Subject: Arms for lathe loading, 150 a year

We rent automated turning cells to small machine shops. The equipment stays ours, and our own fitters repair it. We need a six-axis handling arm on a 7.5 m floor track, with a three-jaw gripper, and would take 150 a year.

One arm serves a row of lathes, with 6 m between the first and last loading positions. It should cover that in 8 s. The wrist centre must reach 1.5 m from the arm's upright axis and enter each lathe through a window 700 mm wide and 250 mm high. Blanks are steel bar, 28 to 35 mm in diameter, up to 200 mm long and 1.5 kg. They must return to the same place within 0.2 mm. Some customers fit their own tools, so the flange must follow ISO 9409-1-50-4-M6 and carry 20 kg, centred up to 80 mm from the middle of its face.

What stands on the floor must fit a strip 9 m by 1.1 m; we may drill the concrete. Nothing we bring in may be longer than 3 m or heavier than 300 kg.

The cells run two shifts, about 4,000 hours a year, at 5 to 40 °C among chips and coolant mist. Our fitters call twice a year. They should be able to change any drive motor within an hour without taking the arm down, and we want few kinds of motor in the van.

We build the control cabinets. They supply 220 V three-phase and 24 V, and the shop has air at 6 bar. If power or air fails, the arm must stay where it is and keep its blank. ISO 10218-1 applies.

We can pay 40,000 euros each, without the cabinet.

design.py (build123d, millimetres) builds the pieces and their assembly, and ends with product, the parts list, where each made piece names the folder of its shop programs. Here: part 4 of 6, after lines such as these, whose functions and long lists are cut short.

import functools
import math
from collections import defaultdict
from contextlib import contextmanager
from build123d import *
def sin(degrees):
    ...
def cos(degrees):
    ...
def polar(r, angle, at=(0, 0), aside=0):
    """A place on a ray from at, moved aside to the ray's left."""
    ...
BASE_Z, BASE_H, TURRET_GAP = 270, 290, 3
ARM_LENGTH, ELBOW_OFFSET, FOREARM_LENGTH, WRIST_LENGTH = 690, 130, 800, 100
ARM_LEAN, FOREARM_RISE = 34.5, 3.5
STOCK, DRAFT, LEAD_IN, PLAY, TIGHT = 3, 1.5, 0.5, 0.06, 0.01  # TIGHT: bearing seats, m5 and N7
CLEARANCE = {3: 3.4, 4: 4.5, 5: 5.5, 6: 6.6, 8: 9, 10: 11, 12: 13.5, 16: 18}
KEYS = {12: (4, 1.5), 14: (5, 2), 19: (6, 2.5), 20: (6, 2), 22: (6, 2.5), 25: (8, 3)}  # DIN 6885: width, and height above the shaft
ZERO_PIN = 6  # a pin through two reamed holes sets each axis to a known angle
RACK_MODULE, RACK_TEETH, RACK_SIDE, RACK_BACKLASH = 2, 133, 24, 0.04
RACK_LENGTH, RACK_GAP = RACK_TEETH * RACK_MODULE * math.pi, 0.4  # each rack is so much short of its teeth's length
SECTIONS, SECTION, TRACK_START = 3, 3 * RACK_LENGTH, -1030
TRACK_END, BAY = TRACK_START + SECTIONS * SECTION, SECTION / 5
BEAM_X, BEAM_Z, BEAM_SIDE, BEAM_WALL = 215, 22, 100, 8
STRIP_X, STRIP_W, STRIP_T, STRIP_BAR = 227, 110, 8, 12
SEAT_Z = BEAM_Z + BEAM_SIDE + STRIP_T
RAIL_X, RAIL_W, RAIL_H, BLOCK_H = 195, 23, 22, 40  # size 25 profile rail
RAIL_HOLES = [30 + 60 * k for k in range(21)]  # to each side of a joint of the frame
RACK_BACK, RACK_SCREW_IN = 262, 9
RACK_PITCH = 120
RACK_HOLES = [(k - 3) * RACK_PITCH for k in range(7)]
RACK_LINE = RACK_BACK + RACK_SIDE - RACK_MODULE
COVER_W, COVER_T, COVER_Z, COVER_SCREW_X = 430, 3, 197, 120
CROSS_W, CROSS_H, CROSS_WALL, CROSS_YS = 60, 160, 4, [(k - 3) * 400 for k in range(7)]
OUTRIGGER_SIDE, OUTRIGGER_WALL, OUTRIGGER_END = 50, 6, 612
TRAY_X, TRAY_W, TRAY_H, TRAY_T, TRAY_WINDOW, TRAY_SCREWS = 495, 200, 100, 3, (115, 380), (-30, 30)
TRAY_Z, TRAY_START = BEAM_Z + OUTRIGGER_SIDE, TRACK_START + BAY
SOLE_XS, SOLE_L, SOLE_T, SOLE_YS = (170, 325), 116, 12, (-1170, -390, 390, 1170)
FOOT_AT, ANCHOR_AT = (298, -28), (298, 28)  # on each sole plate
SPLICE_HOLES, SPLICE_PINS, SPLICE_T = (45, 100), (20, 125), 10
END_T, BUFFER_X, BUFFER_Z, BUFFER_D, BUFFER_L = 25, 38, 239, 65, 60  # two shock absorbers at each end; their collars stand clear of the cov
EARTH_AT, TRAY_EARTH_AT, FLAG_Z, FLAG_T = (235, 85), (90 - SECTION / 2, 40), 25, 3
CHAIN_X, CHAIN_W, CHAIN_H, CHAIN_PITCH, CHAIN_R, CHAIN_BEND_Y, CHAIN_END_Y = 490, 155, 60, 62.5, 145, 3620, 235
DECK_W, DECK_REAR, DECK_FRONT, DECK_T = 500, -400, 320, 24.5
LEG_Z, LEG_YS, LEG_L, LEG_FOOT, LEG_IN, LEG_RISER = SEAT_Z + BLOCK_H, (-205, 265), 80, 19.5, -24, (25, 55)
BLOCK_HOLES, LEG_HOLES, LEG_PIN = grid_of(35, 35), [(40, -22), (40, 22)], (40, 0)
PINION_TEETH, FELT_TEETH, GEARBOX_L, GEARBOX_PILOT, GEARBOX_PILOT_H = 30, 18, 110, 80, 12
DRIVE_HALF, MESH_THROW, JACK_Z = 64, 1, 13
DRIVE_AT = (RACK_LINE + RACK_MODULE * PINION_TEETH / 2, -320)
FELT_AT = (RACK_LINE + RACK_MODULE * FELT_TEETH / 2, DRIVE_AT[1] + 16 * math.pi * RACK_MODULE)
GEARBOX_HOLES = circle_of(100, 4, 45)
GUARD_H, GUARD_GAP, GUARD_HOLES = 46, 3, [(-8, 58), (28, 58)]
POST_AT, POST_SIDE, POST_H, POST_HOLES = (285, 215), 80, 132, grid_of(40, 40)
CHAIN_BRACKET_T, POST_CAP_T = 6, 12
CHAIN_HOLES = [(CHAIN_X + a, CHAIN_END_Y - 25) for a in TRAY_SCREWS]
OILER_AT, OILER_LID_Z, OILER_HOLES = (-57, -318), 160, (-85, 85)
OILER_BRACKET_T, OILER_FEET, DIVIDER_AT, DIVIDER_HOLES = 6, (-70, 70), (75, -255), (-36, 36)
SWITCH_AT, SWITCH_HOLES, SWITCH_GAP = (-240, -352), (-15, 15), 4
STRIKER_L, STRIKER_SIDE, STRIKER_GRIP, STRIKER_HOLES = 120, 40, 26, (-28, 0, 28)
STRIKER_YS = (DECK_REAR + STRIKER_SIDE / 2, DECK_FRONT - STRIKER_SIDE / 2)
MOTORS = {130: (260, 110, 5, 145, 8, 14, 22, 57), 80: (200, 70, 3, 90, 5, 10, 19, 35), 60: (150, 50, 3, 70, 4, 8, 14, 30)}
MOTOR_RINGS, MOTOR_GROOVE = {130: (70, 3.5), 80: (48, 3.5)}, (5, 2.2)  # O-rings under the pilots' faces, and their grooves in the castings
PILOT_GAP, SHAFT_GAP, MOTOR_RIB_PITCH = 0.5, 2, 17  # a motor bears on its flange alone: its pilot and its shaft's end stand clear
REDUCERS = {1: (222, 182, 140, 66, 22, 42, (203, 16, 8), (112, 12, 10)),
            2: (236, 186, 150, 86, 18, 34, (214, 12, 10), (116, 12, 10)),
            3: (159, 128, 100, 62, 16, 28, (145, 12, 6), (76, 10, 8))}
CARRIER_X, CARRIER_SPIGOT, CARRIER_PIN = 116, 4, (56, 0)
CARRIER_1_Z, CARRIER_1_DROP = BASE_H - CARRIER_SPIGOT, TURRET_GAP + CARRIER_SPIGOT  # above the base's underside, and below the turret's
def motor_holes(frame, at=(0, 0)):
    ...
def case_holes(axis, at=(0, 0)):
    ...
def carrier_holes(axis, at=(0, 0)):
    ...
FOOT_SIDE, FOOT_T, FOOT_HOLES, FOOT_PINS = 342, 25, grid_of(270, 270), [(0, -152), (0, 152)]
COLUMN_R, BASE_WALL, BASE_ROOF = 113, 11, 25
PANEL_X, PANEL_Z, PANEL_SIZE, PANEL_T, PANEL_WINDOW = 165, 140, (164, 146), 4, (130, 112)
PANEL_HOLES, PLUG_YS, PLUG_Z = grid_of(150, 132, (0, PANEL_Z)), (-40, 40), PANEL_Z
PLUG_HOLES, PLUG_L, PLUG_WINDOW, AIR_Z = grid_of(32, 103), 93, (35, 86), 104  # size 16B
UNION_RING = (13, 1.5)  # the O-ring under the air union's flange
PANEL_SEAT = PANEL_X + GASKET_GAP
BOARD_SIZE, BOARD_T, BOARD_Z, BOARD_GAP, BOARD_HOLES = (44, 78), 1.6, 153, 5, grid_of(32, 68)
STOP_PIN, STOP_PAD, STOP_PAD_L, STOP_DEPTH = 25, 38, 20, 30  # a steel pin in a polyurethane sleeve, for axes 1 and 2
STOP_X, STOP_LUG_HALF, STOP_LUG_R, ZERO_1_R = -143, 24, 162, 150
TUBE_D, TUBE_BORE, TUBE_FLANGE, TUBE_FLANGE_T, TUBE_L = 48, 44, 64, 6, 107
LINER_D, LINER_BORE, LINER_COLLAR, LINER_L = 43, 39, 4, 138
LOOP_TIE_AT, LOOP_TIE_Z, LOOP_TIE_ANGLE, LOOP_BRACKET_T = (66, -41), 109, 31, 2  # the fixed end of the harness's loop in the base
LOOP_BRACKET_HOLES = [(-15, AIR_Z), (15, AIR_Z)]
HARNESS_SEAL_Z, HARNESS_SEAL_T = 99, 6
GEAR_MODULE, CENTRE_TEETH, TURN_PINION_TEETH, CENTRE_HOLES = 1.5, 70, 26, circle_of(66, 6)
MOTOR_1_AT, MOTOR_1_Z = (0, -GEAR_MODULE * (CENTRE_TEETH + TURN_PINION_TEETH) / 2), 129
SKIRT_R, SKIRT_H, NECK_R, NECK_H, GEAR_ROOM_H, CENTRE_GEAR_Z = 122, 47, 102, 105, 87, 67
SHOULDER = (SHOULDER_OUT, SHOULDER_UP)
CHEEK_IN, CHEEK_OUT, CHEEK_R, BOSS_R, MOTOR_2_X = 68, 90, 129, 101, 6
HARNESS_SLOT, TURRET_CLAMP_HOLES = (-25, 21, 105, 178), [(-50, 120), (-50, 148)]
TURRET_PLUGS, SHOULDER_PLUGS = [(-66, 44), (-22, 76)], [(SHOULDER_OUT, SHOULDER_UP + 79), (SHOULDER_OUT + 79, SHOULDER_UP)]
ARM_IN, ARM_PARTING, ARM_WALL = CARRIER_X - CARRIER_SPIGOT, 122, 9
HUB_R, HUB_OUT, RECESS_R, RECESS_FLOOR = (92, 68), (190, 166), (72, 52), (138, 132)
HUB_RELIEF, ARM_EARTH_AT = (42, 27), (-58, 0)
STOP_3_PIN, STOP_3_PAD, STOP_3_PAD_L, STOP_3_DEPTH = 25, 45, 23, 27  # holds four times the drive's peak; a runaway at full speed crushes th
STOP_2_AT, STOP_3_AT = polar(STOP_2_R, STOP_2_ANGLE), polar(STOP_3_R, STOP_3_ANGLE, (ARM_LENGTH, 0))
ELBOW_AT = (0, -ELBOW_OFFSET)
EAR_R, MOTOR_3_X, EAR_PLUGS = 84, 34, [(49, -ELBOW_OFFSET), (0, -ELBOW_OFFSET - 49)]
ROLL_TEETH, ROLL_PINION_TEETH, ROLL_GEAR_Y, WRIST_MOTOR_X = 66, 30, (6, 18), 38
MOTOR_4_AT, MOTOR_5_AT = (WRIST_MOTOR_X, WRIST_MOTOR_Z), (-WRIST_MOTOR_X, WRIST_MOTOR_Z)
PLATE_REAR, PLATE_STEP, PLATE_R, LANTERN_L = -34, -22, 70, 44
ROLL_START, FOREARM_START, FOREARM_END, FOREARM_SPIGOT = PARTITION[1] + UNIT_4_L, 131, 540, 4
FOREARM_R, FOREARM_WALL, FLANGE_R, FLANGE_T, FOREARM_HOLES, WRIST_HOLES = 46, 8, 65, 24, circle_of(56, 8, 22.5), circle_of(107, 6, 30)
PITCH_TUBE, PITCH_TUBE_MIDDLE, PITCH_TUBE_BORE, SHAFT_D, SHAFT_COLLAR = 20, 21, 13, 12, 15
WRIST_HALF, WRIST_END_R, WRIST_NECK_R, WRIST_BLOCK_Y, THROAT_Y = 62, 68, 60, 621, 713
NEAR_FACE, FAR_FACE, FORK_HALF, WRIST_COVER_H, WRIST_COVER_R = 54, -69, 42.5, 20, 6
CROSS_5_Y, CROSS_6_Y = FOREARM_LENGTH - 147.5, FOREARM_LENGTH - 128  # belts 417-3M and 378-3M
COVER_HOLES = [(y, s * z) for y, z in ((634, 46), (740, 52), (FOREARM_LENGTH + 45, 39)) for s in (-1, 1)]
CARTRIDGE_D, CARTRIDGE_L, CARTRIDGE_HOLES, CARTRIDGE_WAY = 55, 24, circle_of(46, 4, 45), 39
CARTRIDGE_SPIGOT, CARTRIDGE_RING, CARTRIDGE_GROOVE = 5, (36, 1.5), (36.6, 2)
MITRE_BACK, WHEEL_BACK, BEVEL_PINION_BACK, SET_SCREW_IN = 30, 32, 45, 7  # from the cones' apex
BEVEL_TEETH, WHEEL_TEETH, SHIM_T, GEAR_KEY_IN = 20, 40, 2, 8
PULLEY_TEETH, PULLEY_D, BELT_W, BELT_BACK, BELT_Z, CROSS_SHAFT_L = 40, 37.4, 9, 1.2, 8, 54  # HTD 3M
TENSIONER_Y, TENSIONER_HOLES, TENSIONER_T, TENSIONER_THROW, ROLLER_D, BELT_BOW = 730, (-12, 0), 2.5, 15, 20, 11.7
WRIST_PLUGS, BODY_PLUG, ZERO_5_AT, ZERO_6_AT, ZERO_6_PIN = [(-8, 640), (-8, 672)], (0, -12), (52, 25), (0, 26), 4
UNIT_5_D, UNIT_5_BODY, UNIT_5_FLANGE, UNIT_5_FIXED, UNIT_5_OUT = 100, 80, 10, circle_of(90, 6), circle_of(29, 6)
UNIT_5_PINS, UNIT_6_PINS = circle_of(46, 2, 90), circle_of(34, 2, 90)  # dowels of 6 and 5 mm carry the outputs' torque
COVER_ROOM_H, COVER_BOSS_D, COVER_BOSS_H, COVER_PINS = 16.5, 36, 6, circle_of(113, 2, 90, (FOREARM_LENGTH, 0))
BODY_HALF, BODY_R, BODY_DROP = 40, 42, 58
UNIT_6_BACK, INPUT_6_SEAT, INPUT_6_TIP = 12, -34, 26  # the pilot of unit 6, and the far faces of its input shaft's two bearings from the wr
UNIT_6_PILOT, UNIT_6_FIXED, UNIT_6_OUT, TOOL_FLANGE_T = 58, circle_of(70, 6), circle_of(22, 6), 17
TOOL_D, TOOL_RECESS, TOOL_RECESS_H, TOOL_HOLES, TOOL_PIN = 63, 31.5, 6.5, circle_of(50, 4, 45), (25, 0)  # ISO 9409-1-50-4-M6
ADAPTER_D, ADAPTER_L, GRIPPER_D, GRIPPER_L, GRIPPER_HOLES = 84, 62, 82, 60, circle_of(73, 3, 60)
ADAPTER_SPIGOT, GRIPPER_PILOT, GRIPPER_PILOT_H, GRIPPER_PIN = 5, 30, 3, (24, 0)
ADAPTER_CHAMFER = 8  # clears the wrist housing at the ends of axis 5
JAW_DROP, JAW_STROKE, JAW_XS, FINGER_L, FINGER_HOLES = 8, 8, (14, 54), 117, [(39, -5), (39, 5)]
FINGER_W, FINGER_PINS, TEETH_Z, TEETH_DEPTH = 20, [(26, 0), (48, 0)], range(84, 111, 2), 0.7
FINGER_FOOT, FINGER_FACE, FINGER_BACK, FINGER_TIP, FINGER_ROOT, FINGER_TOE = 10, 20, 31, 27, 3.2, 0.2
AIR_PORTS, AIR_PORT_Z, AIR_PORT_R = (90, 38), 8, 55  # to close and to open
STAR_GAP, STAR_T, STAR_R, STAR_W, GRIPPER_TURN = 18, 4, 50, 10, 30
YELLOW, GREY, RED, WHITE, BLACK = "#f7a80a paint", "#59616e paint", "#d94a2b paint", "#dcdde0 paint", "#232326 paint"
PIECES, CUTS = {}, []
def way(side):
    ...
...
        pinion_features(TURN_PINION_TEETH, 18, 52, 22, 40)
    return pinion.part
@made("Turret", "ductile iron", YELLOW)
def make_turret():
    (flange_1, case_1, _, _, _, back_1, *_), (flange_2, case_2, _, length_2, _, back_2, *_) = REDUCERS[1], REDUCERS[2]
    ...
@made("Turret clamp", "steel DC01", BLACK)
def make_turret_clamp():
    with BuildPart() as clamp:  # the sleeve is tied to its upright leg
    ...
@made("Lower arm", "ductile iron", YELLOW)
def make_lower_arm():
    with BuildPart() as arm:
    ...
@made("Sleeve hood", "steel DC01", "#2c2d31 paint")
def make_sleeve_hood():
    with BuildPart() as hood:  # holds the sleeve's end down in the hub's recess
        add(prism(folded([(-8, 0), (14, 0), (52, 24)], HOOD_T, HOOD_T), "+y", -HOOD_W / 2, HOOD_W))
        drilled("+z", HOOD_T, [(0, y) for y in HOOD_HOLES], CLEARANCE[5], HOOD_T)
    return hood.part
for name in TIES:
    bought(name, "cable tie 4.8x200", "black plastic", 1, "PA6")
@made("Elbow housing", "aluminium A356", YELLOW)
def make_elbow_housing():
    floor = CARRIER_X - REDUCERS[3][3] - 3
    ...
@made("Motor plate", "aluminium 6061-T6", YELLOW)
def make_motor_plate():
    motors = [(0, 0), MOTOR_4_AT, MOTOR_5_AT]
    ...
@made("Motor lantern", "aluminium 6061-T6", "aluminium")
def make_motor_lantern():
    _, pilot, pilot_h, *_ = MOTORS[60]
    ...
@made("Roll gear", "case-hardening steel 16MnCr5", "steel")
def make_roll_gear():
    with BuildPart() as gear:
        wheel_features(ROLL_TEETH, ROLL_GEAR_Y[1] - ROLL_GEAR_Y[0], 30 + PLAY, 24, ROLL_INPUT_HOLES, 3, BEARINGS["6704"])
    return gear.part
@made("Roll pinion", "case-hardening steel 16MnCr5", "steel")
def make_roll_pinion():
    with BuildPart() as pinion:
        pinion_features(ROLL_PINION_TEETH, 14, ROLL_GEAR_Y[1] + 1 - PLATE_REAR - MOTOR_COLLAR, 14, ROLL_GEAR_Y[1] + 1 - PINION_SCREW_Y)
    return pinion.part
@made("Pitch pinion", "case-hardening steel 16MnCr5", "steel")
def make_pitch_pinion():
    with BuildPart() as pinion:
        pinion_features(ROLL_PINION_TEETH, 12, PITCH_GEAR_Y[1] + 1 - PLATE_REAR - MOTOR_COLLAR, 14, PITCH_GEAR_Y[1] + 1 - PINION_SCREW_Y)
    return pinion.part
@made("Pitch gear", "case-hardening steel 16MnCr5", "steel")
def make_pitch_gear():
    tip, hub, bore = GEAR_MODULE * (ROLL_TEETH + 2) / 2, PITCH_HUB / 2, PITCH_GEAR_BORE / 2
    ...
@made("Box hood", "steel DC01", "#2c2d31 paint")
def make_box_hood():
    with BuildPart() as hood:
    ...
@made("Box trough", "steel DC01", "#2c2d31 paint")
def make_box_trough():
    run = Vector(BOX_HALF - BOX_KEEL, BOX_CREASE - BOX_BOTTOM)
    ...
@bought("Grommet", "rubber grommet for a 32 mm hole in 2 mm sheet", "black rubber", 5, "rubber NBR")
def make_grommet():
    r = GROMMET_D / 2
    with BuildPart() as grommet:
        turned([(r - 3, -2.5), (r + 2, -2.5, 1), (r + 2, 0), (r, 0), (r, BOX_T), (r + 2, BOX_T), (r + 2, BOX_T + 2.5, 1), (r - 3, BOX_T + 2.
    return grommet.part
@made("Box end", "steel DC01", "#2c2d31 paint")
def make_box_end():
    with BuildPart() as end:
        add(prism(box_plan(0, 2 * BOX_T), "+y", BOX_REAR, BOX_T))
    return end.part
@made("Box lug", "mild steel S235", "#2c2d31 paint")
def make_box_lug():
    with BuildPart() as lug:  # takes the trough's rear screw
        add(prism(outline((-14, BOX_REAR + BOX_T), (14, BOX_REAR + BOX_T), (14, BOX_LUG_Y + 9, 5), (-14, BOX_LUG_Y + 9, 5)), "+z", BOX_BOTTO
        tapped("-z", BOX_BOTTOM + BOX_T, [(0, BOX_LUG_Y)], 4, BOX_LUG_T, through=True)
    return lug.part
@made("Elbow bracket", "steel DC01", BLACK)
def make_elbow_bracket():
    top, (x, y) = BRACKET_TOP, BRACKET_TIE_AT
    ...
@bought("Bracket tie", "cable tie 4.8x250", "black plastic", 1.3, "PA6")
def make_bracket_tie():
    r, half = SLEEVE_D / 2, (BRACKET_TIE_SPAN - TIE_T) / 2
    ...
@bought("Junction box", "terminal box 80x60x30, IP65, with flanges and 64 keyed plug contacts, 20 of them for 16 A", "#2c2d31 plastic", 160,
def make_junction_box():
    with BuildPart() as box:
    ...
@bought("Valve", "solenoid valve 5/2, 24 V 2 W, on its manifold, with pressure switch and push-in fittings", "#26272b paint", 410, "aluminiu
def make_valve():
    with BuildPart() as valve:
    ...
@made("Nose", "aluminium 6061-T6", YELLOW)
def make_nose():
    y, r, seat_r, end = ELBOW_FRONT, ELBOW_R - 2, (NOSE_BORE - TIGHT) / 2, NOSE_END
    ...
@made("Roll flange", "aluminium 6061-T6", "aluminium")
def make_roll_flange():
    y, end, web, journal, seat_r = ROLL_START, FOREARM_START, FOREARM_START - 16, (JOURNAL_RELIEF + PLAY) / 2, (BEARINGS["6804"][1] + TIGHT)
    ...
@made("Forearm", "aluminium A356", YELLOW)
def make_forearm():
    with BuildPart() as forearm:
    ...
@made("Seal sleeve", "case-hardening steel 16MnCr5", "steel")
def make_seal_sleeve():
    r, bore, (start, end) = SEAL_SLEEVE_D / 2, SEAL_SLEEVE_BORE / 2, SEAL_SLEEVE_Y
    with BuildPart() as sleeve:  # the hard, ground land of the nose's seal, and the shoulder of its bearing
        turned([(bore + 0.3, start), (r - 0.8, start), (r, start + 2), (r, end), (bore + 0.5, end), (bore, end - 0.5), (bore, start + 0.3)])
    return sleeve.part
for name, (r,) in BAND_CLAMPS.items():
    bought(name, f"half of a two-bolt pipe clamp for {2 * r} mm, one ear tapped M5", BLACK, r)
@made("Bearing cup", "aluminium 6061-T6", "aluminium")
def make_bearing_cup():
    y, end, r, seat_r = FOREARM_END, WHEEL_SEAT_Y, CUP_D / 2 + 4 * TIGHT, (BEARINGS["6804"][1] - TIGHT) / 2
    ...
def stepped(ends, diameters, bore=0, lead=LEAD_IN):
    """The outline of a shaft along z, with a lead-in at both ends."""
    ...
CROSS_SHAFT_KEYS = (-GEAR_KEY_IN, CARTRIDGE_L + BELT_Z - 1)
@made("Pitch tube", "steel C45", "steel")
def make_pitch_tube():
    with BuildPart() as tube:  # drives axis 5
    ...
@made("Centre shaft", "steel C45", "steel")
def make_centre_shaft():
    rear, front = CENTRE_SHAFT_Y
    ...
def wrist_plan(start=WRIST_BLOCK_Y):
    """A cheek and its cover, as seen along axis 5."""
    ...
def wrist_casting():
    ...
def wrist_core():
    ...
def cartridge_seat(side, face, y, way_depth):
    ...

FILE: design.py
@made("Wrist housing", "aluminium A356", YELLOW)
def make_wrist_housing():
    cheek, axis_5 = panel(WRIST_BLOCK_Y - 3, FOREARM_LENGTH + 130, -120, 120), [(FOREARM_LENGTH, 0)]
    bearing_y, (_, outside, width) = CROSS_6_Y + MITRE_BACK, BEARINGS["6811"]
    with BuildPart() as housing:
        add(wrist_casting())
        add(wrist_core(), mode=Mode.SUBTRACT)
        milled("+x", NEAR_FACE, cheek, 8)
        cartridge_seat("+x", NEAR_FACE, CROSS_6_Y, 24)
        bored("+x", NEAR_FACE, outside - TIGHT, width, axis_5)
        bored("+x", NEAR_FACE - width, outside - 5, NEAR_FACE - width - FORK_HALF + 1, axis_5, lead=0)
        tapped("+x", NEAR_FACE, COVER_HOLES, 4, 8)
        reamed("+x", NEAR_FACE, [(FOREARM_LENGTH + ZERO_5_AT[0], ZERO_5_AT[1])], ZERO_PIN, NEAR_FACE - FORK_HALF, through=True)  # meets the body's hole when the wrist is straight; the cover's rim shuts it
        tapped("+x", NEAR_FACE, [(TENSIONER_Y, z) for z in TENSIONER_HOLES], 4, 7)
        milled("-x", FAR_FACE, cheek, 8)
        cartridge_seat("-x", FAR_FACE, CROSS_5_Y, 34)
        bored("-x", FAR_FACE, UNIT_5_D + 0.6, UNIT_5_FLANGE, axis_5, lead=0)
        bored("-x", FAR_FACE + UNIT_5_FLANGE, UNIT_5_BODY + PLAY, -FAR_FACE - UNIT_5_FLANGE - FORK_HALF + 1, axis_5)
        tapped("-x", FAR_FACE + UNIT_5_FLANGE, [(FOREARM_LENGTH + a, b) for a, b in UNIT_5_FIXED], 4, 12)
        tapped("-x", FAR_FACE, COVER_HOLES, 4, 8)
        reamed("-x", FAR_FACE, COVER_PINS, 4, 5)
        tapped("-x", FAR_FACE, [(TENSIONER_Y, -z) for z in TENSIONER_HOLES], 4, 7)
        milled("-y", FOREARM_END, disc(190), 6)
        bored("-y", FOREARM_END, 80, 10)
        bored("-y", 626, 64, CROSS_5_Y - 636, lead=0)
        bored("-y", CROSS_5_Y - 10, 52, 6, lead=0)
        bored("-y", CROSS_5_Y - 4, 38, bearing_y - CROSS_5_Y + 4, lead=0)
        bored("-y", bearing_y, BEARINGS["6901"][1] - TIGHT, BEARINGS["6901"][2], lead=0)
        sunk("-y", bearing_y + BEARINGS["6901"][2], [(0, 0)], 19, 1)
        tapped("-y", FOREARM_END, WRIST_HOLES, 6, 16)
        tapped("-z", -WRIST_HALF, WRIST_PLUGS, 8, WRIST_HALF - 48, through=True)  # fill and vent of the bevel gears' grease
    return housing.part


def cover_features():
    """z = 0 lies on the cheek, on a film of liquid gasket; x runs along axis 4."""
    with BuildSketch(mode=Mode.PRIVATE) as room:
        with Locations((FOREARM_LENGTH, 0)):
            Circle(51)
        add(panel(WRIST_BLOCK_Y + 5, FOREARM_LENGTH, -38, 38, 16))
        fillet([corner for corner in room.vertices() if corner.X > 700], 6)
    plate = prism(wrist_plan(), "+z", 0, WRIST_COVER_H)
    add(plate.fillet(WRIST_COVER_R, plate.edges().group_by(Axis.Z)[-1]))
    milled("-z", COVER_ROOM_H, room.face(), COVER_ROOM_H)
    counterbored("+z", WRIST_COVER_H, COVER_HOLES, 4, 6, WRIST_COVER_H)


@made("Wrist cover", "aluminium 6061-T6", YELLOW)
def make_wrist_cover():
    with BuildPart() as cover:
        cover_features()
    return cover.part


@made("Pitch cover", "aluminium 6061-T6", YELLOW)
def make_pitch_cover():
    axis_5, (_, outside, width) = (FOREARM_LENGTH, 0), BEARINGS["6901"]
    with BuildPart() as cover:  # on the far cheek; doweled, it carries the outer bearing of the input shaft of axis 5
        cover_features()
        add(prism(disc(COVER_BOSS_D, axis_5), "+z", WRIST_COVER_H, COVER_BOSS_H))
        bored("-z", COVER_ROOM_H, outside + TIGHT, width, [axis_5])  # H7: the bearing comes on its shaft, and slides in
        sunk("-z", COVER_ROOM_H + width, [axis_5], 19, 1)
        reamed("-z", 0, COVER_PINS, 4, 6)
    return cover.part


@made("Cartridge", "steel C45", "steel")
def make_cartridge():
    r, seat_r, width = (CARTRIDGE_D + TIGHT) / 2, (BEARINGS["6901"][1] - TIGHT) / 2, BEARINGS["6901"][2]
    spigot, end, top, (_, seal_d, seal_w) = (CARTRIDGE_WAY - PLAY) / 2, -CARTRIDGE_SPIGOT, CARTRIDGE_L, SEALS["Cartridge seal"]
    with BuildPart() as cartridge:  # holds a cross shaft's two bearings; a lip seal between them and an O-ring on its spigot keep the grease from the belt
        turned([(13.5, end), (spigot - 0.5, end), (spigot, end + 0.5), (spigot, 0), (r - 0.3, 0), (r, 0.8), (r, top - 0.8), (r - 0.3, top), (seat_r + 0.5, top), (seat_r, top - 0.5),
                (seat_r, top - width), (9.5, top - width), (9.5, width + seal_w + 1), (seal_d / 2, width + seal_w + 1), (seal_d / 2, width + 0.5), (seal_d / 2 + 0.3, width),
                (seat_r, width), (seat_r, 0), (13.5, -1.5)])
        recessed(2 * spigot, CARTRIDGE_GROOVE[0], (end - CARTRIDGE_GROOVE[1]) / 2, CARTRIDGE_GROOVE[1])
        counterbored("+z", CARTRIDGE_L, CARTRIDGE_HOLES, 4, 7, CARTRIDGE_L)
    return cartridge.part


@made("Cross shaft", "steel C45", "steel")
def make_cross_shaft():
    end, width, collar = CARTRIDGE_L + BELT_W + 5.5, BEARINGS["6901"][2], SHAFT_COLLAR / 2
    profile = stepped([end - CROSS_SHAFT_L, width, CARTRIDGE_L - width, end], [SHAFT_D + TIGHT, SHAFT_COLLAR, SHAFT_D + TIGHT])
    lead = profile.index((collar, width))
    with BuildPart() as shaft:  # its collar, between the two bearings, is the seal's hard, ground land; z = 0 is the back of the gear's shim
        turned([*profile[:lead], (collar - 0.5, width), (collar, width + 1.5), *profile[lead + 1:]])
        for z in CROSS_SHAFT_KEYS:
            keyseat(SHAFT_D, z)
    return shaft.part


# From the cover: seats of a 6901, the pulley and the wave generator; the collar behind it; a shoulder and the seat of a 6800 in the wrist body
PITCH_INPUT_STEPS = [-COVER_ROOM_H - BEARINGS["6901"][2], 13, UNIT_5_L, UNIT_5_L + 2, UNIT_5_L + 2 + BEARINGS["6800"][2]]
PITCH_INPUT_DS, PITCH_INPUT_KEYS = [SHAFT_D + TIGHT, SHAFT_COLLAR, SHAFT_D, BEARINGS["6800"][0] + TIGHT], (-BELT_Z, 6.5)
# From the tool: seats of the wave generator and a 6301; the collar; seats of the mitre gear and a 6901
FLANGE_INPUT_STEPS = [-BODY_DROP - 11, INPUT_6_SEAT, -MITRE_BACK, INPUT_6_TIP]
FLANGE_INPUT_DS, FLANGE_INPUT_KEYS = [SHAFT_D + TIGHT, SHAFT_COLLAR + 3, SHAFT_D + TIGHT], (-BODY_DROP, GEAR_KEY_IN - MITRE_BACK)


@made("Pitch input shaft", "steel C45", "steel")
def make_pitch_input_shaft():
    with BuildPart() as shaft:  # runs through unit 5 on a bearing at each end, which take the belt's pull; z = 0 is the unit's back
        turned(stepped(PITCH_INPUT_STEPS, PITCH_INPUT_DS))
        for z in PITCH_INPUT_KEYS:
            keyseat(SHAFT_D, z)
    return shaft.part


@made("Flange input shaft", "steel C45", "steel")
def make_flange_input_shaft():
    with BuildPart() as shaft:  # drives unit 6, with a bearing on each side of its mitre gear; z = 0 is the wrist's centre
        turned(stepped(FLANGE_INPUT_STEPS, FLANGE_INPUT_DS))
        for z in FLANGE_INPUT_KEYS:
            keyseat(SHAFT_D, z)
    return shaft.part


def body_plan():
    with BuildSketch() as plan:
        Circle(BODY_R)
        add(panel(-BODY_R, BODY_R, -BODY_DROP, 0))
    return plan.face()


@made("Wrist body", "aluminium 6061-T6", YELLOW)
def make_wrist_body():
    floor, web, mouth = NEAR_FACE - CARTRIDGE_L, 2 - BODY_HALF, UNIT_6_BACK + 1 - BODY_DROP
    with BuildPart() as body:  # the origin is the wrist's centre, axis 6 runs toward -z
        add(prism(body_plan(), "+x", -BODY_HALF, 2 * BODY_HALF))
        bored("+x", BODY_HALF, CARTRIDGE_D + PLAY, BODY_HALF - floor)
        bored("+x", floor, CARTRIDGE_WAY, floor + 28)
        tapped("+x", floor, CARTRIDGE_HOLES, 4, 10)
        reamed("+x", BODY_HALF, [(ZERO_5_AT[1], -ZERO_5_AT[0])], ZERO_PIN, 6)
        drilled("+y", BODY_R, [BODY_PLUG], 5, BODY_R - 15)  # for the mitre gears' grease
        tapped("+y", BODY_R, [BODY_PLUG], 6, 8)
        bored("-x", -BODY_HALF, 60 + PLAY, 2)
        bored("-x", web, BEARINGS["6800"][1] + TIGHT, BEARINGS["6800"][2])  # H7: the bearing comes on its shaft, and slides in
        sunk("-x", web + BEARINGS["6800"][2], [(0, 0)], 16, 1)
        drilled("-x", web, UNIT_5_OUT, CLEARANCE[5], 10)
        reamed("-x", web, UNIT_5_PINS, 6, 8)
        bored("-z", -BODY_DROP, UNIT_6_PILOT + PLAY, mouth + BODY_DROP)
        bored("-z", mouth, BEARINGS["6301"][1] - TIGHT, INPUT_6_SEAT - mouth)
        bored("-z", INPUT_6_SEAT, 33, -INPUT_6_SEAT, lead=0)
        bored("-z", 0, BEARINGS["6901"][1] + TIGHT, INPUT_6_TIP, lead=0)  # H7, likewise
        sunk("-z", INPUT_6_TIP, [(0, 0)], 19, 1)
        tapped("-z", -BODY_DROP, UNIT_6_FIXED, 4, 12)
    return body.part


@made("Tool flange", "steel C45", "blackened steel")
def make_tool_flange():
    r, t, recess, floor = TOOL_D / 2, TOOL_FLANGE_T, TOOL_RECESS / 2, TOOL_FLANGE_T - TOOL_RECESS_H
    with BuildPart() as flange:  # z = t is the face of ISO 9409-1-50-4-M6
        turned([(0, 2), (22 + PLAY / 2, 2), (22 + PLAY / 2, 0), (r - 0.5, 0), (r, 0.5), (r, t - 0.5), (r - 0.5, t), (recess + 0.5, t), (recess, t - 0.5), (recess, floor), (0, floor)])
        counterbored("+z", floor, UNIT_6_OUT, 4, 4.5, floor - 2)
        reamed("+z", t, [ZERO_6_AT], ZERO_6_PIN, t, through=True)  # meets the hole in the reducer's ring
        tapped("+z", t, TOOL_HOLES, 6, 10)
        reamed("+z", t, [TOOL_PIN], 6, 6)
        reamed("-z", 2, UNIT_6_PINS, 5, 5.5)
    return flange.part


# ================================================================== gripper
@made("Adapter", "aluminium 6061-T6", "aluminium")
def make_adapter():
    r, spigot, pilot, end = ADAPTER_D / 2, (TOOL_RECESS - PLAY) / 2, (GRIPPER_PILOT - PLAY) / 2, ADAPTER_L + GRIPPER_PILOT_H
    with BuildPart() as adapter:  # z = 0 lies on the tool flange
        turned([(0, -ADAPTER_SPIGOT), (spigot - 0.5, -ADAPTER_SPIGOT), (spigot, 0.5 - ADAPTER_SPIGOT), (spigot, 0), (r - ADAPTER_CHAMFER, 0), (r, ADAPTER_CHAMFER), (r, ADAPTER_L - 1), (r - 1, ADAPTER_L),
                (pilot, ADAPTER_L), (pilot, end - 0.5), (pilot - 0.5, end), (0, end)])
        reamed("+z", ADAPTER_L, [GRIPPER_PIN], 4, 6)
        counterbored("+z", ADAPTER_L, TOOL_HOLES, 6, ADAPTER_L - 12, ADAPTER_L)
        tapped("+z", ADAPTER_L, [tuple(Vector(*at).rotate(Axis.Z, GRIPPER_TURN))[:2] for at in GRIPPER_HOLES], 4, 10)
        reamed("-z", 0, [TOOL_PIN], 6, 7)
    return adapter.part


GRIPPER = "three-jaw gripper with pneumatic cylinder and closing spring, bore 63, 6 bar, 8 mm a jaw in hardened steel guides, with two jaw switches and push-in fittings"
JAW_SECTION = [(5, 0), (5, 4), (10, 4), (10, 9), (-10, 9), (-10, 4), (-5, 4), (-5, 0)]
SWITCH_GROOVES, CHECK_VALVE_L = (-8, 8), 24


@bought("Gripper body", GRIPPER, "aluminium", 930, "aluminium")
def make_gripper_body():
    r = GRIPPER_D / 2
    guide = outline(*[(a + math.copysign(PLAY, a), GRIPPER_L - b + PLAY * ((b == 4) - (b == 9))) for a, b in JAW_SECTION])
    with BuildPart() as body:
        turned([(0, GRIPPER_PILOT_H + 0.5), (GRIPPER_PILOT / 2, GRIPPER_PILOT_H + 0.5), (GRIPPER_PILOT / 2, 0), (r, 0), (r, GRIPPER_L), (0, GRIPPER_L)])
        for turn in (0, 120, 240):
            add(prism(guide, "+x", JAW_XS[0] - JAW_STROKE, r).rotate(Axis.Z, turn), mode=Mode.SUBTRACT)
            add([prism(panel(r - 5, r + 1, y - 2, y + 2), "+z", 0, GRIPPER_L - 14).rotate(Axis.Z, turn) for y in SWITCH_GROOVES], mode=Mode.SUBTRACT)
        add(spun([(0, r - 1), (4.5, r - 1), (4.5, AIR_PORT_R), (0, AIR_PORT_R)], seat("+x", 0, (0, AIR_PORT_Z))).rotate(Axis.Z, AIR_PORTS[1]))
        tapped("+y", r, [(0, AIR_PORT_Z)], 5, 7)
        drilled("+z", GRIPPER_L, GRIPPER_HOLES, CLEARANCE[4], GRIPPER_L)
        reamed("-z", 0, [polar(GRIPPER_PIN[0], -GRIPPER_TURN)], 4, 5)
    return body.part


@bought("Gripper jaw", GRIPPER, "steel", 75)
def make_gripper_jaw():
    inner, outer = JAW_XS
    with BuildPart() as jaw:  # z = 0 is the body's end; drawn open, it closes toward -x
        add(prism(outline(*[(a, -b) for a, b in JAW_SECTION]), "+x", inner, GRIPPER_D / 2 - inner))
        block((inner + 2, outer), (-FINGER_W / 2, FINGER_W / 2), (PLAY, JAW_DROP))
        block((inner + 2, GRIPPER_D / 2), (-5, 5), (0, PLAY))
        tapped("+z", JAW_DROP, FINGER_HOLES, 5, JAW_DROP - PLAY, through=True)
        reamed("+z", JAW_DROP, FINGER_PINS, 4, 5)
    return jaw.part


@bought("Jaw switch", GRIPPER, "black plastic", 2, "PA6")
def make_jaw_switch():
    r = GRIPPER_D / 2
    with BuildPart() as switch:  # one reports the jaws open, the other shut on a blank
        block((r - 5, r - 1), (-2, 2), (0, 22))
    return switch.part


@bought("Check valve", "pilot-operated check valve M5, with push-in fittings for line and pilot", "chrome", 28, "brass",
        threads=[{"male": True, "d": 5, "pitch": 0.8, "from": [0, 0, 0], "to": [0, 0, -5]}])
def make_check_valve():
    with BuildPart() as valve:  # locks the air in the closing port until the opening line is fed
        turned([(0, -5), (2.5, -5), (2.5, 0), (6.5, 0), (6.5, CHECK_VALVE_L - 8), (4.5, CHECK_VALVE_L - 8), (4.5, CHECK_VALVE_L), (0, CHECK_VALVE_L)])
    return valve.part


def finger_plan(root=FINGER_ROOT):
    face, land = FINGER_FACE - FINGER_TOE, FINGER_L - 5
    return outline((FINGER_FACE, 0), (JAW_XS[1], 0), (JAW_XS[1], FINGER_FOOT), (FINGER_BACK, FINGER_FOOT, root), (FINGER_BACK, 60), (FINGER_TIP, FINGER_L), (face + 3, FINGER_L), (face, land))


@made("Finger", "steel C45", "steel")
def make_finger():
    with BuildPart() as finger:  # z = 0 lies on the jaw; its face toes in by as much as the grip bends it, and its tip has a lead-in
        add(prism(finger_plan(), "+y", -FINGER_W / 2, FINGER_W))
        serrated(FINGER_FACE - FINGER_TOE + TEETH_DEPTH, TEETH_Z, TEETH_DEPTH, FINGER_W)  # the hardened pad
        drilled("-z", 0, FINGER_HOLES, CLEARANCE[5], FINGER_FOOT)  # near the upright, 15 mm from the heel about which the grip tips the foot
        reamed("-z", 0, FINGER_PINS, 4, 6)
    return finger.part


@made("Work stop", "stainless steel 304", "stainless steel")
def make_work_stop():
    with BuildPart() as star:  # a three-armed plate between the fingers, against which long blanks are set
        with BuildSketch():
            Circle(6.5)
            with PolarLocations(STAR_R / 2, 3, 60):
                SlotOverall(STAR_R, STAR_W)
        extrude(amount=STAR_T)
        drilled("+z", STAR_T, GRIPPER_HOLES, CLEARANCE[4], STAR_T)
    return star.part


@bought("Spacer", "spacer sleeve 8x4.3x18", "steel", 5)
def make_spacer():
    with BuildPart() as spacer:
        bush(4.3, 8, 0, STAR_GAP)
    return spacer.part


# ================================================================== where everything stands, and the order of assembly
WORLD = Location()
DECK = Pos(0, 0, BASE_Z)
TURRET = DECK * Pos(0, 0, BASE_H + TURRET_GAP)
ARM = TURRET * Plane((0, *SHOULDER), x_dir=(0, -sin(ARM_LEAN), cos(ARM_LEAN)), z_dir=(1, 0, 0)).location
FORE = Pos((ARM * Pos(ARM_LENGTH, 0, 0)).position) * Rot(FOREARM_RISE, 0, 0) * Pos(0, 0, ELBOW_OFFSET)
WRIST = Pos((FORE * Pos(0, FOREARM_LENGTH, 0)).position)
TOOL = WRIST * seat("-z", -WRIST_LENGTH).location
HAND = TOOL * Pos(0, 0, ADAPTER_L) * Rot(0, 0, GRIPPER_TURN)

places, bodies, joins, STEPS = defaultdict(list), defaultdict(list, frame=[]), [], [[]]


def on(frame, side, level, at=(0, 0), angle=0):
    """A place on a frame whose z looks toward side; its x is turned by angle from a toward b."""
    return frame * Plane(spot(side, level, at), x_dir=spot(side, 0, (cos(angle), sin(angle))), z_dir=way(side)).location


def point(frame, *xyz):
    return [round(v, 3) for v in (frame * Pos(*xyz)).position]


def heading(frame, *xyz):
    return [round(v, 6) for v in ((frame * Pos(*xyz)).position - frame.position).normalized()]


def copies(name, body, *locations):
    names = [f"{name}-{len(places[name]) + k + 1}" for k in range(len(locations))]
    places[name] += locations
    bodies[body] += names
    return names


def put(names, frame=None, side="+z", travel=None):
    STEPS[-1].append({"put": names, **({"from": heading(frame, *way(side)), "travel": travel} if travel else {})})
    return names


@contextmanager
def group(name, frame, side, travel):
    STEPS.append([])
    yield
    steps = STEPS.pop()
    STEPS[-1].append({"group": name, "steps": steps})
    put(["@" + name], frame, side, travel)


def join(how, firsts, seconds):
    joins.extend([a, b, how] for a in firsts for b in seconds)

def screws(size, length, body, frame, side, level, spots, kind="Screw", painted=False, deep=0):
    """Cap screws are class 12.9; every screw of the arm and the carriage is set with medium threadlocker."""
    name = f"{kind} M{size}x{length}" + " painted" * painted
    PIECES[name] = {"bought": {"Screw": "ISO4762", "Button screw": "ISO7380", "Set screw": "ISO4026", "Hex screw": "ISO4017"}[kind] + f" M{size}x{length}", **({"finish": YELLOW} if painted else {})}
    return put(copies(name, body, *[on(frame, side, level, at) for at in spots]), frame, side, length + deep + 4)


def set_screw(body, hub, side, tip, z, size=4, length=5):
    return screws(size, length, body, hub, side, (tip + length) * float(side[0] + "1"), [(0, z)], "Set screw")


def keyed(name, body, shaft, z):
    put(copies(name, body, shaft * Pos(0, 0, z)), shaft, "+x", 6)


def key_screw(body, hub, shaft, z, length=5):
    """A set screw on the key keeps the hub from sliding and the key from rocking."""
    set_screw(body, hub, "+x", shaft / 2 + KEYS[shaft][1], z, length=length)


def stop(kind, body, holder, place, depth):
    """A pin that is pressed into a casting, and the buffer sleeve on it."""
    pin = put(copies(f"{kind} pin", body, place * Pos(0, 0, -depth)), place, "+z", depth + 10)
    join("press", pin, holder + put(copies(f"{kind} pad", body, place), place, "+z", STOP_PAD_L + 10))


def motor(frame, fixed, turning, place, shaft_place=None):
    return copies(f"Motor {frame} stator", fixed, place) + copies(f"Motor {frame} rotor", turning, shaft_place or place)


def motor_screws(frame, body, place, length):
    screws(MOTORS[frame][4], length, body, place, "-z", -MOTORS[frame][5], motor_holes(frame))


def motor_ring(frame, body, place):
    put(copies(f"Motor ring {frame}", body, place * Pos(0, 0, MOTORS[frame][2] + (PILOT_GAP + MOTOR_GROOVE[1]) / 2)), place, "-z", 15)


def bearing(number, outer_body, inner_body, place):
    return copies(f"Bearing {number} outer", outer_body, place) + copies(f"Bearing {number} inner", inner_body, place)


def reducer(axis, case, carrier, turning, case_place, carrier_place, input_place):
    put(copies(f"Reducer {axis} case", case, case_place) + copies(f"Reducer {axis} carrier", carrier, carrier_place) + copies(f"Reducer {axis} input", turning, input_place))
    STEPS[-1].append({"put": copies(f"Case ring {axis}", case, case_place * Pos(0, 0, -REDUCERS[axis][5] - 5.35)), "in_place": "opened"})  # stretched over the case


def belt(name, body, place):
    STEPS[-1].append({"put": copies(name, body, place), "in_place": "wound"})  # endless: it slides on with its tensioner drawn back, and is then tightened


# ---- the track: three welded sections
MIDDLES = [TRACK_START + (k + 0.5) * SECTION for k in range(SECTIONS)]
TRAY_MIDDLES, FRAME_JOINTS = [y + TRAY_START - TRACK_START for y in MIDDLES], [y - SECTION / 2 for y in MIDDLES[1:]]
OUTRIGGER_YS = [CHAIN_FIXED_Y, *(CHAIN_FIXED_Y + BAY + 2 * BAY * k for k in range(7))]
RIGHT_LEFT, feet = (WORLD, Rot(0, 0, 180)), []
for k, middle in enumerate(MIDDLES):
    section = Pos(0, middle, 0)
    with group(f"section {k + 1}", WORLD, "+z", 350):  # MAG fillet welds; each section is stress relieved at 580 C, and its four seats are then milled in one holding
        beams = put(copies("Beam", "frame", section * Pos(BEAM_X, 0, BEAM_Z + BEAM_SIDE / 2)))
        members = put(copies("Cross member", "frame", *[section * Pos(0, y, COVER_Z - CROSS_H / 2) for y in CROSS_YS]), WORLD, "-x", 30)
        beams = beams + put(copies("Beam", "frame", section * RIGHT_LEFT[1] * Pos(BEAM_X, 0, BEAM_Z + BEAM_SIDE / 2)), WORLD, "-x", 30)
        join("weld", members, beams)
        ys = [y for y in OUTRIGGER_YS if abs(y - middle) < SECTION / 2]
        join("weld", put(copies("Outrigger", "frame", *[Pos(TRAY_X, y, BEAM_Z + OUTRIGGER_SIDE / 2) for y in ys]), WORLD, "+x", 30), beams[:1])
        for side, beam in zip(RIGHT_LEFT, beams):
            join("weld", put(copies("Sole plate", "frame", *[section * side * Pos(0, y, BEAM_Z - SOLE_T) for y in SOLE_YS]), WORLD, "-z", 30), [beam])
            join("weld", put(copies("Seat strip", "frame", section * side * Pos(STRIP_X, 0, SEAT_Z - STRIP_T)), WORLD, "+z", 100), [beam])
        for side, y in [("-y", TRACK_START)] * (k == 0) + [("+y", TRACK_END + END_T)] * (k == SECTIONS - 1):
            join("weld", put(copies("End plate", "frame", on(WORLD, "-y", y)), WORLD, side, 30), beams)
        spots = [section * side * Pos(0, y, 0) * Pos(*FOOT_AT) for side in RIGHT_LEFT for y in SOLE_YS]
        feet += put(copies("Levelling foot", "frame", *spots), WORLD, "-z", 60)
        put(copies("Lock nut", "frame", *[at * Pos(0, 0, BEAM_Z) for at in spots]), WORLD, "+z", 40)
for y in FRAME_JOINTS:
    for side in RIGHT_LEFT:
        splice = Pos(0, y, 0) * on(side, "+x", BEAM_X + BEAM_SIDE / 2, (0, BEAM_Z + BEAM_SIDE / 2))
        plate = put(copies("Splice plate", "frame", splice), splice, "+z", 30)
        screws(8, 20, "frame", splice, "+z", SPLICE_T, [(s * x, 0) for s in (-1, 1) for x in SPLICE_HOLES])
        join("press", put(copies("Splice dowel", "frame", *[splice * Pos(s * x, 0, -BEAM_WALL) for s in (-1, 1) for x in SPLICE_PINS]), splice, "+z", 30), plate)
for name, y, ways in (("End rail", TRACK_START, [1]), *(("Rail", y, [-1, 1]) for y in FRAME_JOINTS), ("End rail", TRACK_END, [-1])):  # the rails bridge the frame's joints
    put(copies(name, "frame", *[Pos(s * RAIL_X, y, SEAT_Z) * RIGHT_LEFT[y == TRACK_END] for s in (1, -1)]), WORLD, "+z", 200)
    screws(6, 20, "frame", WORLD, "+z", SEAT_Z + RAIL_H - 9, [(s * RAIL_X, y + t * hole) for s in (1, -1) for t in ways for hole in RAIL_HOLES])
    for leg in LEG_YS * (y == FRAME_JOINTS[0]):
        put(copies("Guide block", "carriage", *[Pos(s * RAIL_X, leg, SEAT_Z) for s in (1, -1)]), WORLD, "+y", MIDDLES[1] + 60 - leg)
RACK_YS = [TRACK_START + (k + 0.5) * RACK_LENGTH for k in range(3 * SECTIONS)]
for y in RACK_YS:  # each is slid in its screw holes until a gauge rack beds across the joint
    put(copies("Rack", "frame", Pos(RACK_LINE, y, SEAT_Z)), WORLD, "+z", 200)
screws(6, 25, "frame", WORLD, "+z", SEAT_Z + RACK_SIDE - 7, [(RACK_BACK + RACK_SCREW_IN, y + hole) for y in RACK_YS for hole in RACK_HOLES])
for y in (RACK_YS[0], RACK_YS[-1]):
    flag = Pos(-RACK_BACK - RACK_SCREW_IN, y + RACK_HOLES[0], SEAT_Z)
    put(copies("Flag spacer", "frame", flag, flag * Pos(0, RACK_PITCH, 0)), WORLD, "+z", 200)
    put(copies("Limit flag", "frame", flag * Pos(0, 0, FLAG_Z)), WORLD, "+z", 200)
    screws(6, 35, "frame", flag, "+z", FLAG_Z + FLAG_T, [(0, 0), (0, RACK_PITCH)], "Button screw")

# ---- the carriage's legs and drive, the cover and the tray
def rolling(teeth, x, y, z):
    """A pinion whose tooth stands in the rack's gap."""
    return Pos(x, y, z) * Rot(0, 0, ((y - RACK_YS[0]) / math.pi / RACK_MODULE - 0.5) % 1 * 360 / teeth)


LEGS = [Pos(0, y, 0) * RIGHT_LEFT[s < 0] * Pos(RAIL_X, 0, LEG_Z) for s, y in DECK_LEGS]
GEARBOX_AT = Pos(*DRIVE_AT, LEG_Z + LEG_FOOT)
TRACK_MOTOR = on(GEARBOX_AT, "-z", GEARBOX_L, angle=180)
with group("track drive", WORLD, "+z", 200):
    put(copies("Drive plate", "carriage", LEGS[0]))
    put(copies("Gearbox housing", "carriage", GEARBOX_AT) + copies("Gearbox output", "track pinion", rolling(PINION_TEETH, *DRIVE_AT, LEG_Z + LEG_FOOT))
        + copies("Gearbox input", "track rotor", GEARBOX_AT), WORLD, "+z", 130)
    put(copies("Gearbox washer", "carriage", *[on(GEARBOX_AT, "-z", -LEG_FOOT, at) for at in GEARBOX_HOLES]), WORLD, "-z", 10)
    screws(8, 35, "carriage", GEARBOX_AT, "-z", -LEG_FOOT - WASHERS["Gearbox washer"][2], GEARBOX_HOLES, "Hex screw")  # a spanner reaches them above the rack
    screws(6, 35, "carriage", GEARBOX_AT, "+x", GEARBOX_PILOT / 2 + 35, [(0, JACK_Z - LEG_FOOT)], "Set screw")
    put(copies("Jack nut", "carriage", on(GEARBOX_AT, "+x", DRIVE_HALF, (0, JACK_Z - LEG_FOOT))), WORLD, "+x", 20)
    pinion = rolling(PINION_TEETH, *DRIVE_AT, SEAT_Z + 1)
    put(copies("Track pinion", "track pinion", pinion), WORLD, "-z", 60)
    set_screw("track pinion", pinion, "-x", 12.5, 31, 6, 8)
    felt = rolling(FELT_TEETH, *FELT_AT, LEG_Z - 37)
    put(copies("Felt axle", "carriage", felt) + copies("Felt pinion", "felt pinion", felt), WORLD, "-z", 20)
    guard = Pos(*DRIVE_AT, LEG_Z)
    put(copies("Pinion guard", "carriage", guard), WORLD, "-z", 50)
    screws(6, 40, "carriage", guard, "-z", 16 - GUARD_H, GUARD_HOLES, deep=16)
put(copies("Block plate", "carriage", *LEGS[1:4]), WORLD, "+z", 100)
for leg in LEGS[:4]:
    screws(6, 20, "carriage", leg, "+z", LEG_FOOT - 7, BLOCK_HOLES)
put(copies("Carriage leg", "carriage", *LEGS[:4]), WORLD, "+z", 100)
put(copies("Carriage leg", "carriage", LEGS[4]), WORLD, "-y", 120)
put(copies("Track cover", "frame", *[Pos(0, y, COVER_Z) for y in MIDDLES]), WORLD, "+z", 150)
screws(5, 8, "frame", WORLD, "+z", COVER_Z + COVER_T, [(s * COVER_SCREW_X, middle + y) for middle in MIDDLES for y in CROSS_YS for s in (-1, 1)], "Button screw")
for side, y in (("+y", TRACK_START), ("-y", TRACK_END)):
    absorbers = [on(WORLD, side, y, (x, BUFFER_Z)) for x in (-BUFFER_X, BUFFER_X)]
    put(copies("Shock absorber", "frame", *absorbers), WORLD, side, 80)
    put(copies("Absorber nut", "frame", *[on(place, "-z", -END_T) for place in absorbers]), absorbers[0], "-z", 60)
put(copies("Chain tray", "frame", *[Pos(TRAY_X, y, TRAY_Z) for y in TRAY_MIDDLES]), WORLD, "+z", 120)
screws(6, 10, "frame", WORLD, "+z", TRAY_Z + TRAY_T, [(CHAIN_X + x, y) for y in OUTRIGGER_YS[1:] for x in TRAY_SCREWS], "Button screw")
TRAY_EARTHS = [on(Pos(TRAY_X, y, TRAY_Z), "-x", -TRAY_W / 2, TRAY_EARTH_AT, 180) for y in TRAY_MIDDLES]
for earth in TRAY_EARTHS:
    put(copies("Earth lug", "frame", earth), earth, "+z", 10)
    screws(6, 12, "frame", earth, "+z", 1, [(0, 0)], "Button screw")
    put(copies("Earth nut", "frame", on(earth, "-z", -TRAY_T)), earth, "-z", 12)

with group("carriage plate", WORLD, "+z", 150):
    put(copies("Carriage plate", "carriage", DECK))
    join("press", put(copies("Base dowel", "carriage", *[DECK * Pos(*at, -20) for at in FOOT_PINS]), DECK, "+z", 30), ["Carriage plate-1"])
    put(copies("Limit switch", "carriage", DECK * Pos(*SWITCH_AT, -DECK_T)), DECK, "-z", 20)
    screws(5, 35, "carriage", DECK, "+z", 0, DECK_SWITCH_HOLES)
    put(copies("Chain post", "carriage", DECK * Pos(*POST_AT)), DECK, "+z", 20)
    screws(8, 40, "carriage", DECK, "-z", -DECK_T, DECK_POST_HOLES)
    put(copies("Striker", "carriage", *[DECK * Pos(0, y, -DECK_T) for y in STRIKER_YS]), DECK, "-z", 20)
    screws(10, 40, "carriage", DECK, "-z", -DECK_T - STRIKER_GRIP, DECK_STRIKER_HOLES, deep=STRIKER_SIDE - STRIKER_GRIP)
screws(10, 100, "carriage", DECK, "+z", 0, DECK_LEG_HOLES)
join("press", put(copies("Leg dowel", "carriage", *[Pos(*at, LEG_Z) for at in DECK_LEG_PINS]), DECK, "+z", 110), ["Carriage plate-1"])
put(motor(130, "carriage", "track rotor", TRACK_MOTOR, on(GEARBOX_AT, "-z", GEARBOX_L)), WORLD, "+z", 70)
motor_screws(130, "carriage", TRACK_MOTOR, 25)
put(copies("Chain lower run", "frame", Pos(CHAIN_X, 0, 0)) + copies("Chain upper run", "carriage", Pos(CHAIN_X, 0, 0)), WORLD, "+z", 450)
put(copies("Supply connector", "frame", Pos(CHAIN_X, 0, 0)), WORLD, "+z", 120)
EARTH = on(WORLD, "-y", TRACK_START - END_T, EARTH_AT)
put(copies("Earth lug", "frame", EARTH), EARTH, "+z", 10)
screws(6, 10, "frame", EARTH, "+z", 1, [(0, 0)], "Button screw")
put(copies("Chain bracket", "carriage", DECK * Pos(0, 0, POST_H)), DECK, "-x", 340)
POST_CAP = DECK * Pos(*POST_AT, POST_H + CHAIN_BRACKET_T)
put(copies("Post cap", "carriage", POST_CAP), DECK, "+z", 20)
screws(8, 30, "carriage", POST_CAP, "+z", POST_CAP_T - 6, POST_HOLES)
screws(6, 20, "frame", WORLD, "+z", CHAIN_LOW + 8, [(CHAIN_X + x, CHAIN_FIXED_Y) for x in TRAY_SCREWS], "Button screw")
screws(6, 10, "carriage", WORLD, "+z", CHAIN_HIGH + 4, CHAIN_HOLES, "Button screw")
OILER_BRACKET = DECK * Pos(*OILER_AT)
OILER_LID = OILER_BRACKET * Pos(0, 0, OILER_LID_Z)
put(copies("Oiler bracket", "carriage", OILER_BRACKET), DECK, "+z", 20)
screws(8, 16, "carriage", DECK, "+z", OILER_BRACKET_T, DECK_OILER_HOLES)
put(copies("Oiler head", "carriage", OILER_LID) + copies("Oiler tank", "carriage", OILER_LID) + copies("Oiler cap", "carriage", OILER_LID * Pos(58, -66, 0))
    + copies("Oiler gauge", "carriage", OILER_LID * Pos(48, -26, 0)), DECK, "-y", 30)
screws(6, 12, "carriage", OILER_LID, "-y", -5, [(x, 18) for x in OILER_HOLES], "Button screw")
put(copies("Oil divider", "carriage", DECK * Pos(*DIVIDER_AT)), DECK, "+z", 20)
screws(5, 25, "carriage", DECK, "+z", 18, DECK_DIVIDER_HOLES)

# ---- base and axis 1
PANEL = on(DECK, "+x", PANEL_SEAT)
MOTOR_1 = on(TURRET, "-z", MOTOR_1_Z, MOTOR_1_AT, -90)
with group("pedestal", WORLD, "+z", 400):
    base = put(copies("Base", "carriage", DECK))
    stop("Stop", "carriage", base, DECK * Pos(STOP_X, 0, BASE_H), STOP_DEPTH)
    join("press", put(copies("Carrier dowel", "carriage", DECK * Pos(*CARRIER_PIN, CARRIER_1_Z)), DECK, "+z", 20), base)
    put(copies("Cable tube", "carriage", DECK * Pos(0, 0, CARRIER_1_Z - TUBE_FLANGE_T)), DECK, "+z", 20)
    with group("turret", WORLD, "+z", 120):
        turret = put(copies("Turret", "turret", TURRET))
        join("press", put(copies("Tube seal", "turret", on(TURRET, "-z", GEAR_ROOM_H + SEALS["Tube seal"][2])), TURRET, "-z", 110), turret)
        with group("reducer 1", TURRET, "-z", 100):
            face, gear = on(TURRET, "-z", -CARRIER_1_DROP), on(TURRET, "+z", CENTRE_GEAR_Z, angle=-90)
            reducer(1, "turret", "carriage", "centre gear", face, face, on(TURRET, "-z", -CARRIER_1_DROP, angle=-90))
            put(copies("Tube ring", "carriage", face * Pos(0, 0, -0.8)), face, "+z", 10)
            put(copies("Centre gear", "centre gear", gear), gear, "+z", 20)
            screws(4, 16, "centre gear", gear, "+z", 9, CENTRE_HOLES)
        screws(8, 30, "turret", face, "+z", -REDUCERS[1][4], case_holes(1))
    screws(10, 40, "carriage", DECK, "-z", BASE_H - BASE_ROOF, carrier_holes(1))
screws(16, 45, "carriage", DECK, "+z", FOOT_T - 2, FOOT_HOLES)
put(copies("Plate gasket", "carriage", on(DECK, "+x", PANEL_X)), DECK, "+x", 10)
put(copies("Gasket spacer", "carriage", *[on(DECK, "+x", PANEL_X, at) for at in PANEL_HOLES]), DECK, "+x", 10)
with group("connector plate", DECK, "+x", 115):
    put(copies("Connector plate", "carriage", PANEL))
    put(copies("Harness bracket", "carriage", DECK), PANEL, "-z", 10)
    screws(4, 6, "carriage", PANEL, "-z", -LOOP_BRACKET_T, LOOP_BRACKET_HOLES, "Button screw")
    BOARD = on(PANEL, "-z", -BOARD_GAP, (0, BOARD_Z))
    put(copies("Board spacer", "carriage", *[BOARD * Pos(*at, -BOARD_GAP) for at in BOARD_HOLES]), BOARD, "+z", 10)
    put(copies("Battery board", "carriage", BOARD), BOARD, "+z", 20)
    screws(3, 10, "carriage", BOARD, "+z", BOARD_T, BOARD_HOLES)
    put(copies("Union ring", "carriage", PANEL * Pos(0, AIR_Z, PANEL_T + 0.4 * UNION_RING[1])), PANEL, "+z", 10)
    put(copies("Air union", "carriage", PANEL * Pos(0, AIR_Z, PANEL_T)), PANEL, "+z", 25)
    put(copies("Union nut", "carriage", on(PANEL, "-z", -LOOP_BRACKET_T, (0, AIR_Z))), PANEL, "-z", 20)
    for y in PLUG_YS:
        socket = PANEL * Pos(y, PLUG_Z, PANEL_T)
        put(copies("Socket gasket", "carriage", socket), PANEL, "+z", 10)
        put(copies("Base socket", "carriage", socket) + copies("Base plug", "carriage", socket), PANEL, "+z", 30)
        screws(4, 8, "carriage", socket, "+z", 4, PLUG_HOLES, "Button screw")
screws(5, 12, "carriage", PANEL, "+z", PANEL_T, PANEL_HOLES, "Button screw")
join("press", put(copies("Harness liner", "turret", TURRET * Pos(0, 0, HARNESS_SEAL_Z)), TURRET, "+z", LINER_L + 40), turret)
join("press", put(copies("Harness seal", "turret", TURRET * Pos(0, 0, HARNESS_SEAL_Z)), TURRET, "+z", 40), turret)
motor_ring(130, "turret", MOTOR_1)
with group("motor 1", TURRET, "+z", 90):
    turn = 90 + 180 / TURN_PINION_TEETH
    pinion = on(TURRET, "+z", CENTRE_GEAR_Z - 2, MOTOR_1_AT, turn)
    put(motor(130, "turret", "rotor 1", MOTOR_1, on(TURRET, "-z", MOTOR_1_Z, MOTOR_1_AT, turn)))
    put(copies("Turret pinion", "rotor 1", pinion), pinion, "-z", 60)
    set_screw("rotor 1", pinion, "-x", 11, 40)
motor_screws(130, "turret", MOTOR_1, 25)
screws(10, 10, "turret", TURRET, "+z", NECK_H - 3, TURRET_PLUGS, "Set screw")

# ---- axis 2 and the lower arm
MOTOR_2, face = on(TURRET, "+x", MOTOR_2_X, SHOULDER, 90), on(TURRET, "+x", CARRIER_X, SHOULDER)
with group("reducer 2", TURRET, "+x", 110):
    reducer(2, "turret", "lower arm", "rotor 2", face, on(ARM, "+z", CARRIER_X), on(TURRET, "+x", CARRIER_X, SHOULDER, 90))
screws(10, 30, "turret", face, "+z", -REDUCERS[2][4], case_holes(2), painted=True)
motor_ring(130, "turret", MOTOR_2)
put(motor(130, "turret", "rotor 2", MOTOR_2), TURRET, "-x", 70)
motor_screws(130, "turret", MOTOR_2, 25)
screws(10, 10, "turret", TURRET, "-x", MOTOR_2_X, SHOULDER_PLUGS, "Set screw")
clamp = on(TURRET, "+x", CHEEK_OUT - 2)
put(copies("Turret clamp", "turret", clamp), clamp, "+z", 30)
screws(5, 10, "turret", clamp, "+z", 2, TURRET_CLAMP_HOLES, "Button screw")
with group("lower arm", ARM, "+z", 60):
    arm = put(copies("Lower arm", "lower arm", ARM))
    stop("Stop", "lower arm", arm, on(ARM, "-z", ARM_IN, STOP_2_AT), STOP_DEPTH)
    stop("Elbow stop", "lower arm", arm, on(ARM, "-z", ARM_IN, STOP_3_AT), STOP_3_DEPTH)
screws(10, 40, "lower arm", ARM, "+z", RECESS_FLOOR[0], carrier_holes(2), painted=True)
ARM_EARTH = on(ARM, "+z", RECESS_FLOOR[0], ARM_EARTH_AT)
put(copies("Earth lug", "lower arm", ARM_EARTH), ARM, "+z", 60)
screws(6, 10, "lower arm", ARM_EARTH, "+z", 1, [(0, 0)], "Button screw")

# ---- elbow, forearm and wrist
MOTOR_3 = on(FORE, "+x", MOTOR_3_X, ELBOW_AT, 180)
WRIST_MOTORS = {4: on(FORE, "+y", PLATE_REAR, MOTOR_4_AT, -90), 5: on(FORE, "+y", PLATE_REAR, MOTOR_5_AT, -90), 6: on(FORE, "+y", PLATE_REAR - LANTERN_L, angle=0)}
ROLL_ANGLE, AXIS_4 = 11 * 360 / ROLL_TEETH, on(FORE, "+y", 0)  # the teeth of both gears stand in line, so that the roll pinion slides past the pitch gear


def cartridge(name, holder, turning, frame, side, back, at, gear_name, apex_back):
    """Two bearings, their seals, a cross shaft and its bevel gear go in as one."""
    place, shaft = on(frame, side, back, at), on(frame, side, back, at, 9)
    with group(name, frame, side, 70):
        sleeve, width = put(copies("Cartridge", holder, place)), BEARINGS["6901"][2]
        lip = put(copies("Cartridge seal", holder, on(place, "-z", width + SEALS["Cartridge seal"][2] + 1)), place, "-z", 20)
        near = put(bearing("6901", holder, turning, place), place, "-z", 15)
        spindle = put(copies("Cross shaft", turning, shaft), place, "+z", 50)
        far = put(bearing("6901", holder, turning, place * Pos(0, 0, CARTRIDGE_L - width)), place, "+z", 25)
        join("press", sleeve, [near[0], far[0], *lip])
        STEPS[-1].append({"put": copies("Cartridge ring", holder, place * Pos(0, 0, -CARTRIDGE_SPIGOT / 2)), "in_place": "opened"})  # stretched over the spigot
        join("press", spindle, [near[1], far[1]])
        put(copies("Gear shim", turning, shaft * Pos(0, 0, -SHIM_T)), place, "-z", 20)
        keyed("Shaft key", turning, shaft, CROSS_SHAFT_KEYS[0])
        put(copies(gear_name, turning, shaft * Pos(0, 0, -apex_back)), place, "-z", 30)
        key_screw(turning, shaft, SHAFT_D, -SET_SCREW_IN)
        keyed("Shaft key", turning, shaft, CROSS_SHAFT_KEYS[1])
    screws(4, 25, holder, place, "+z", CARTRIDGE_L - 7, CARTRIDGE_HOLES)
    return sleeve, shaft * Pos(0, 0, CARTRIDGE_L)


def wrist_pulley(name, body, place):
    put(copies(name, body, place), place, "+z", 20)
    key_screw(body, place, SHAFT_D, BELT_Z, 10)
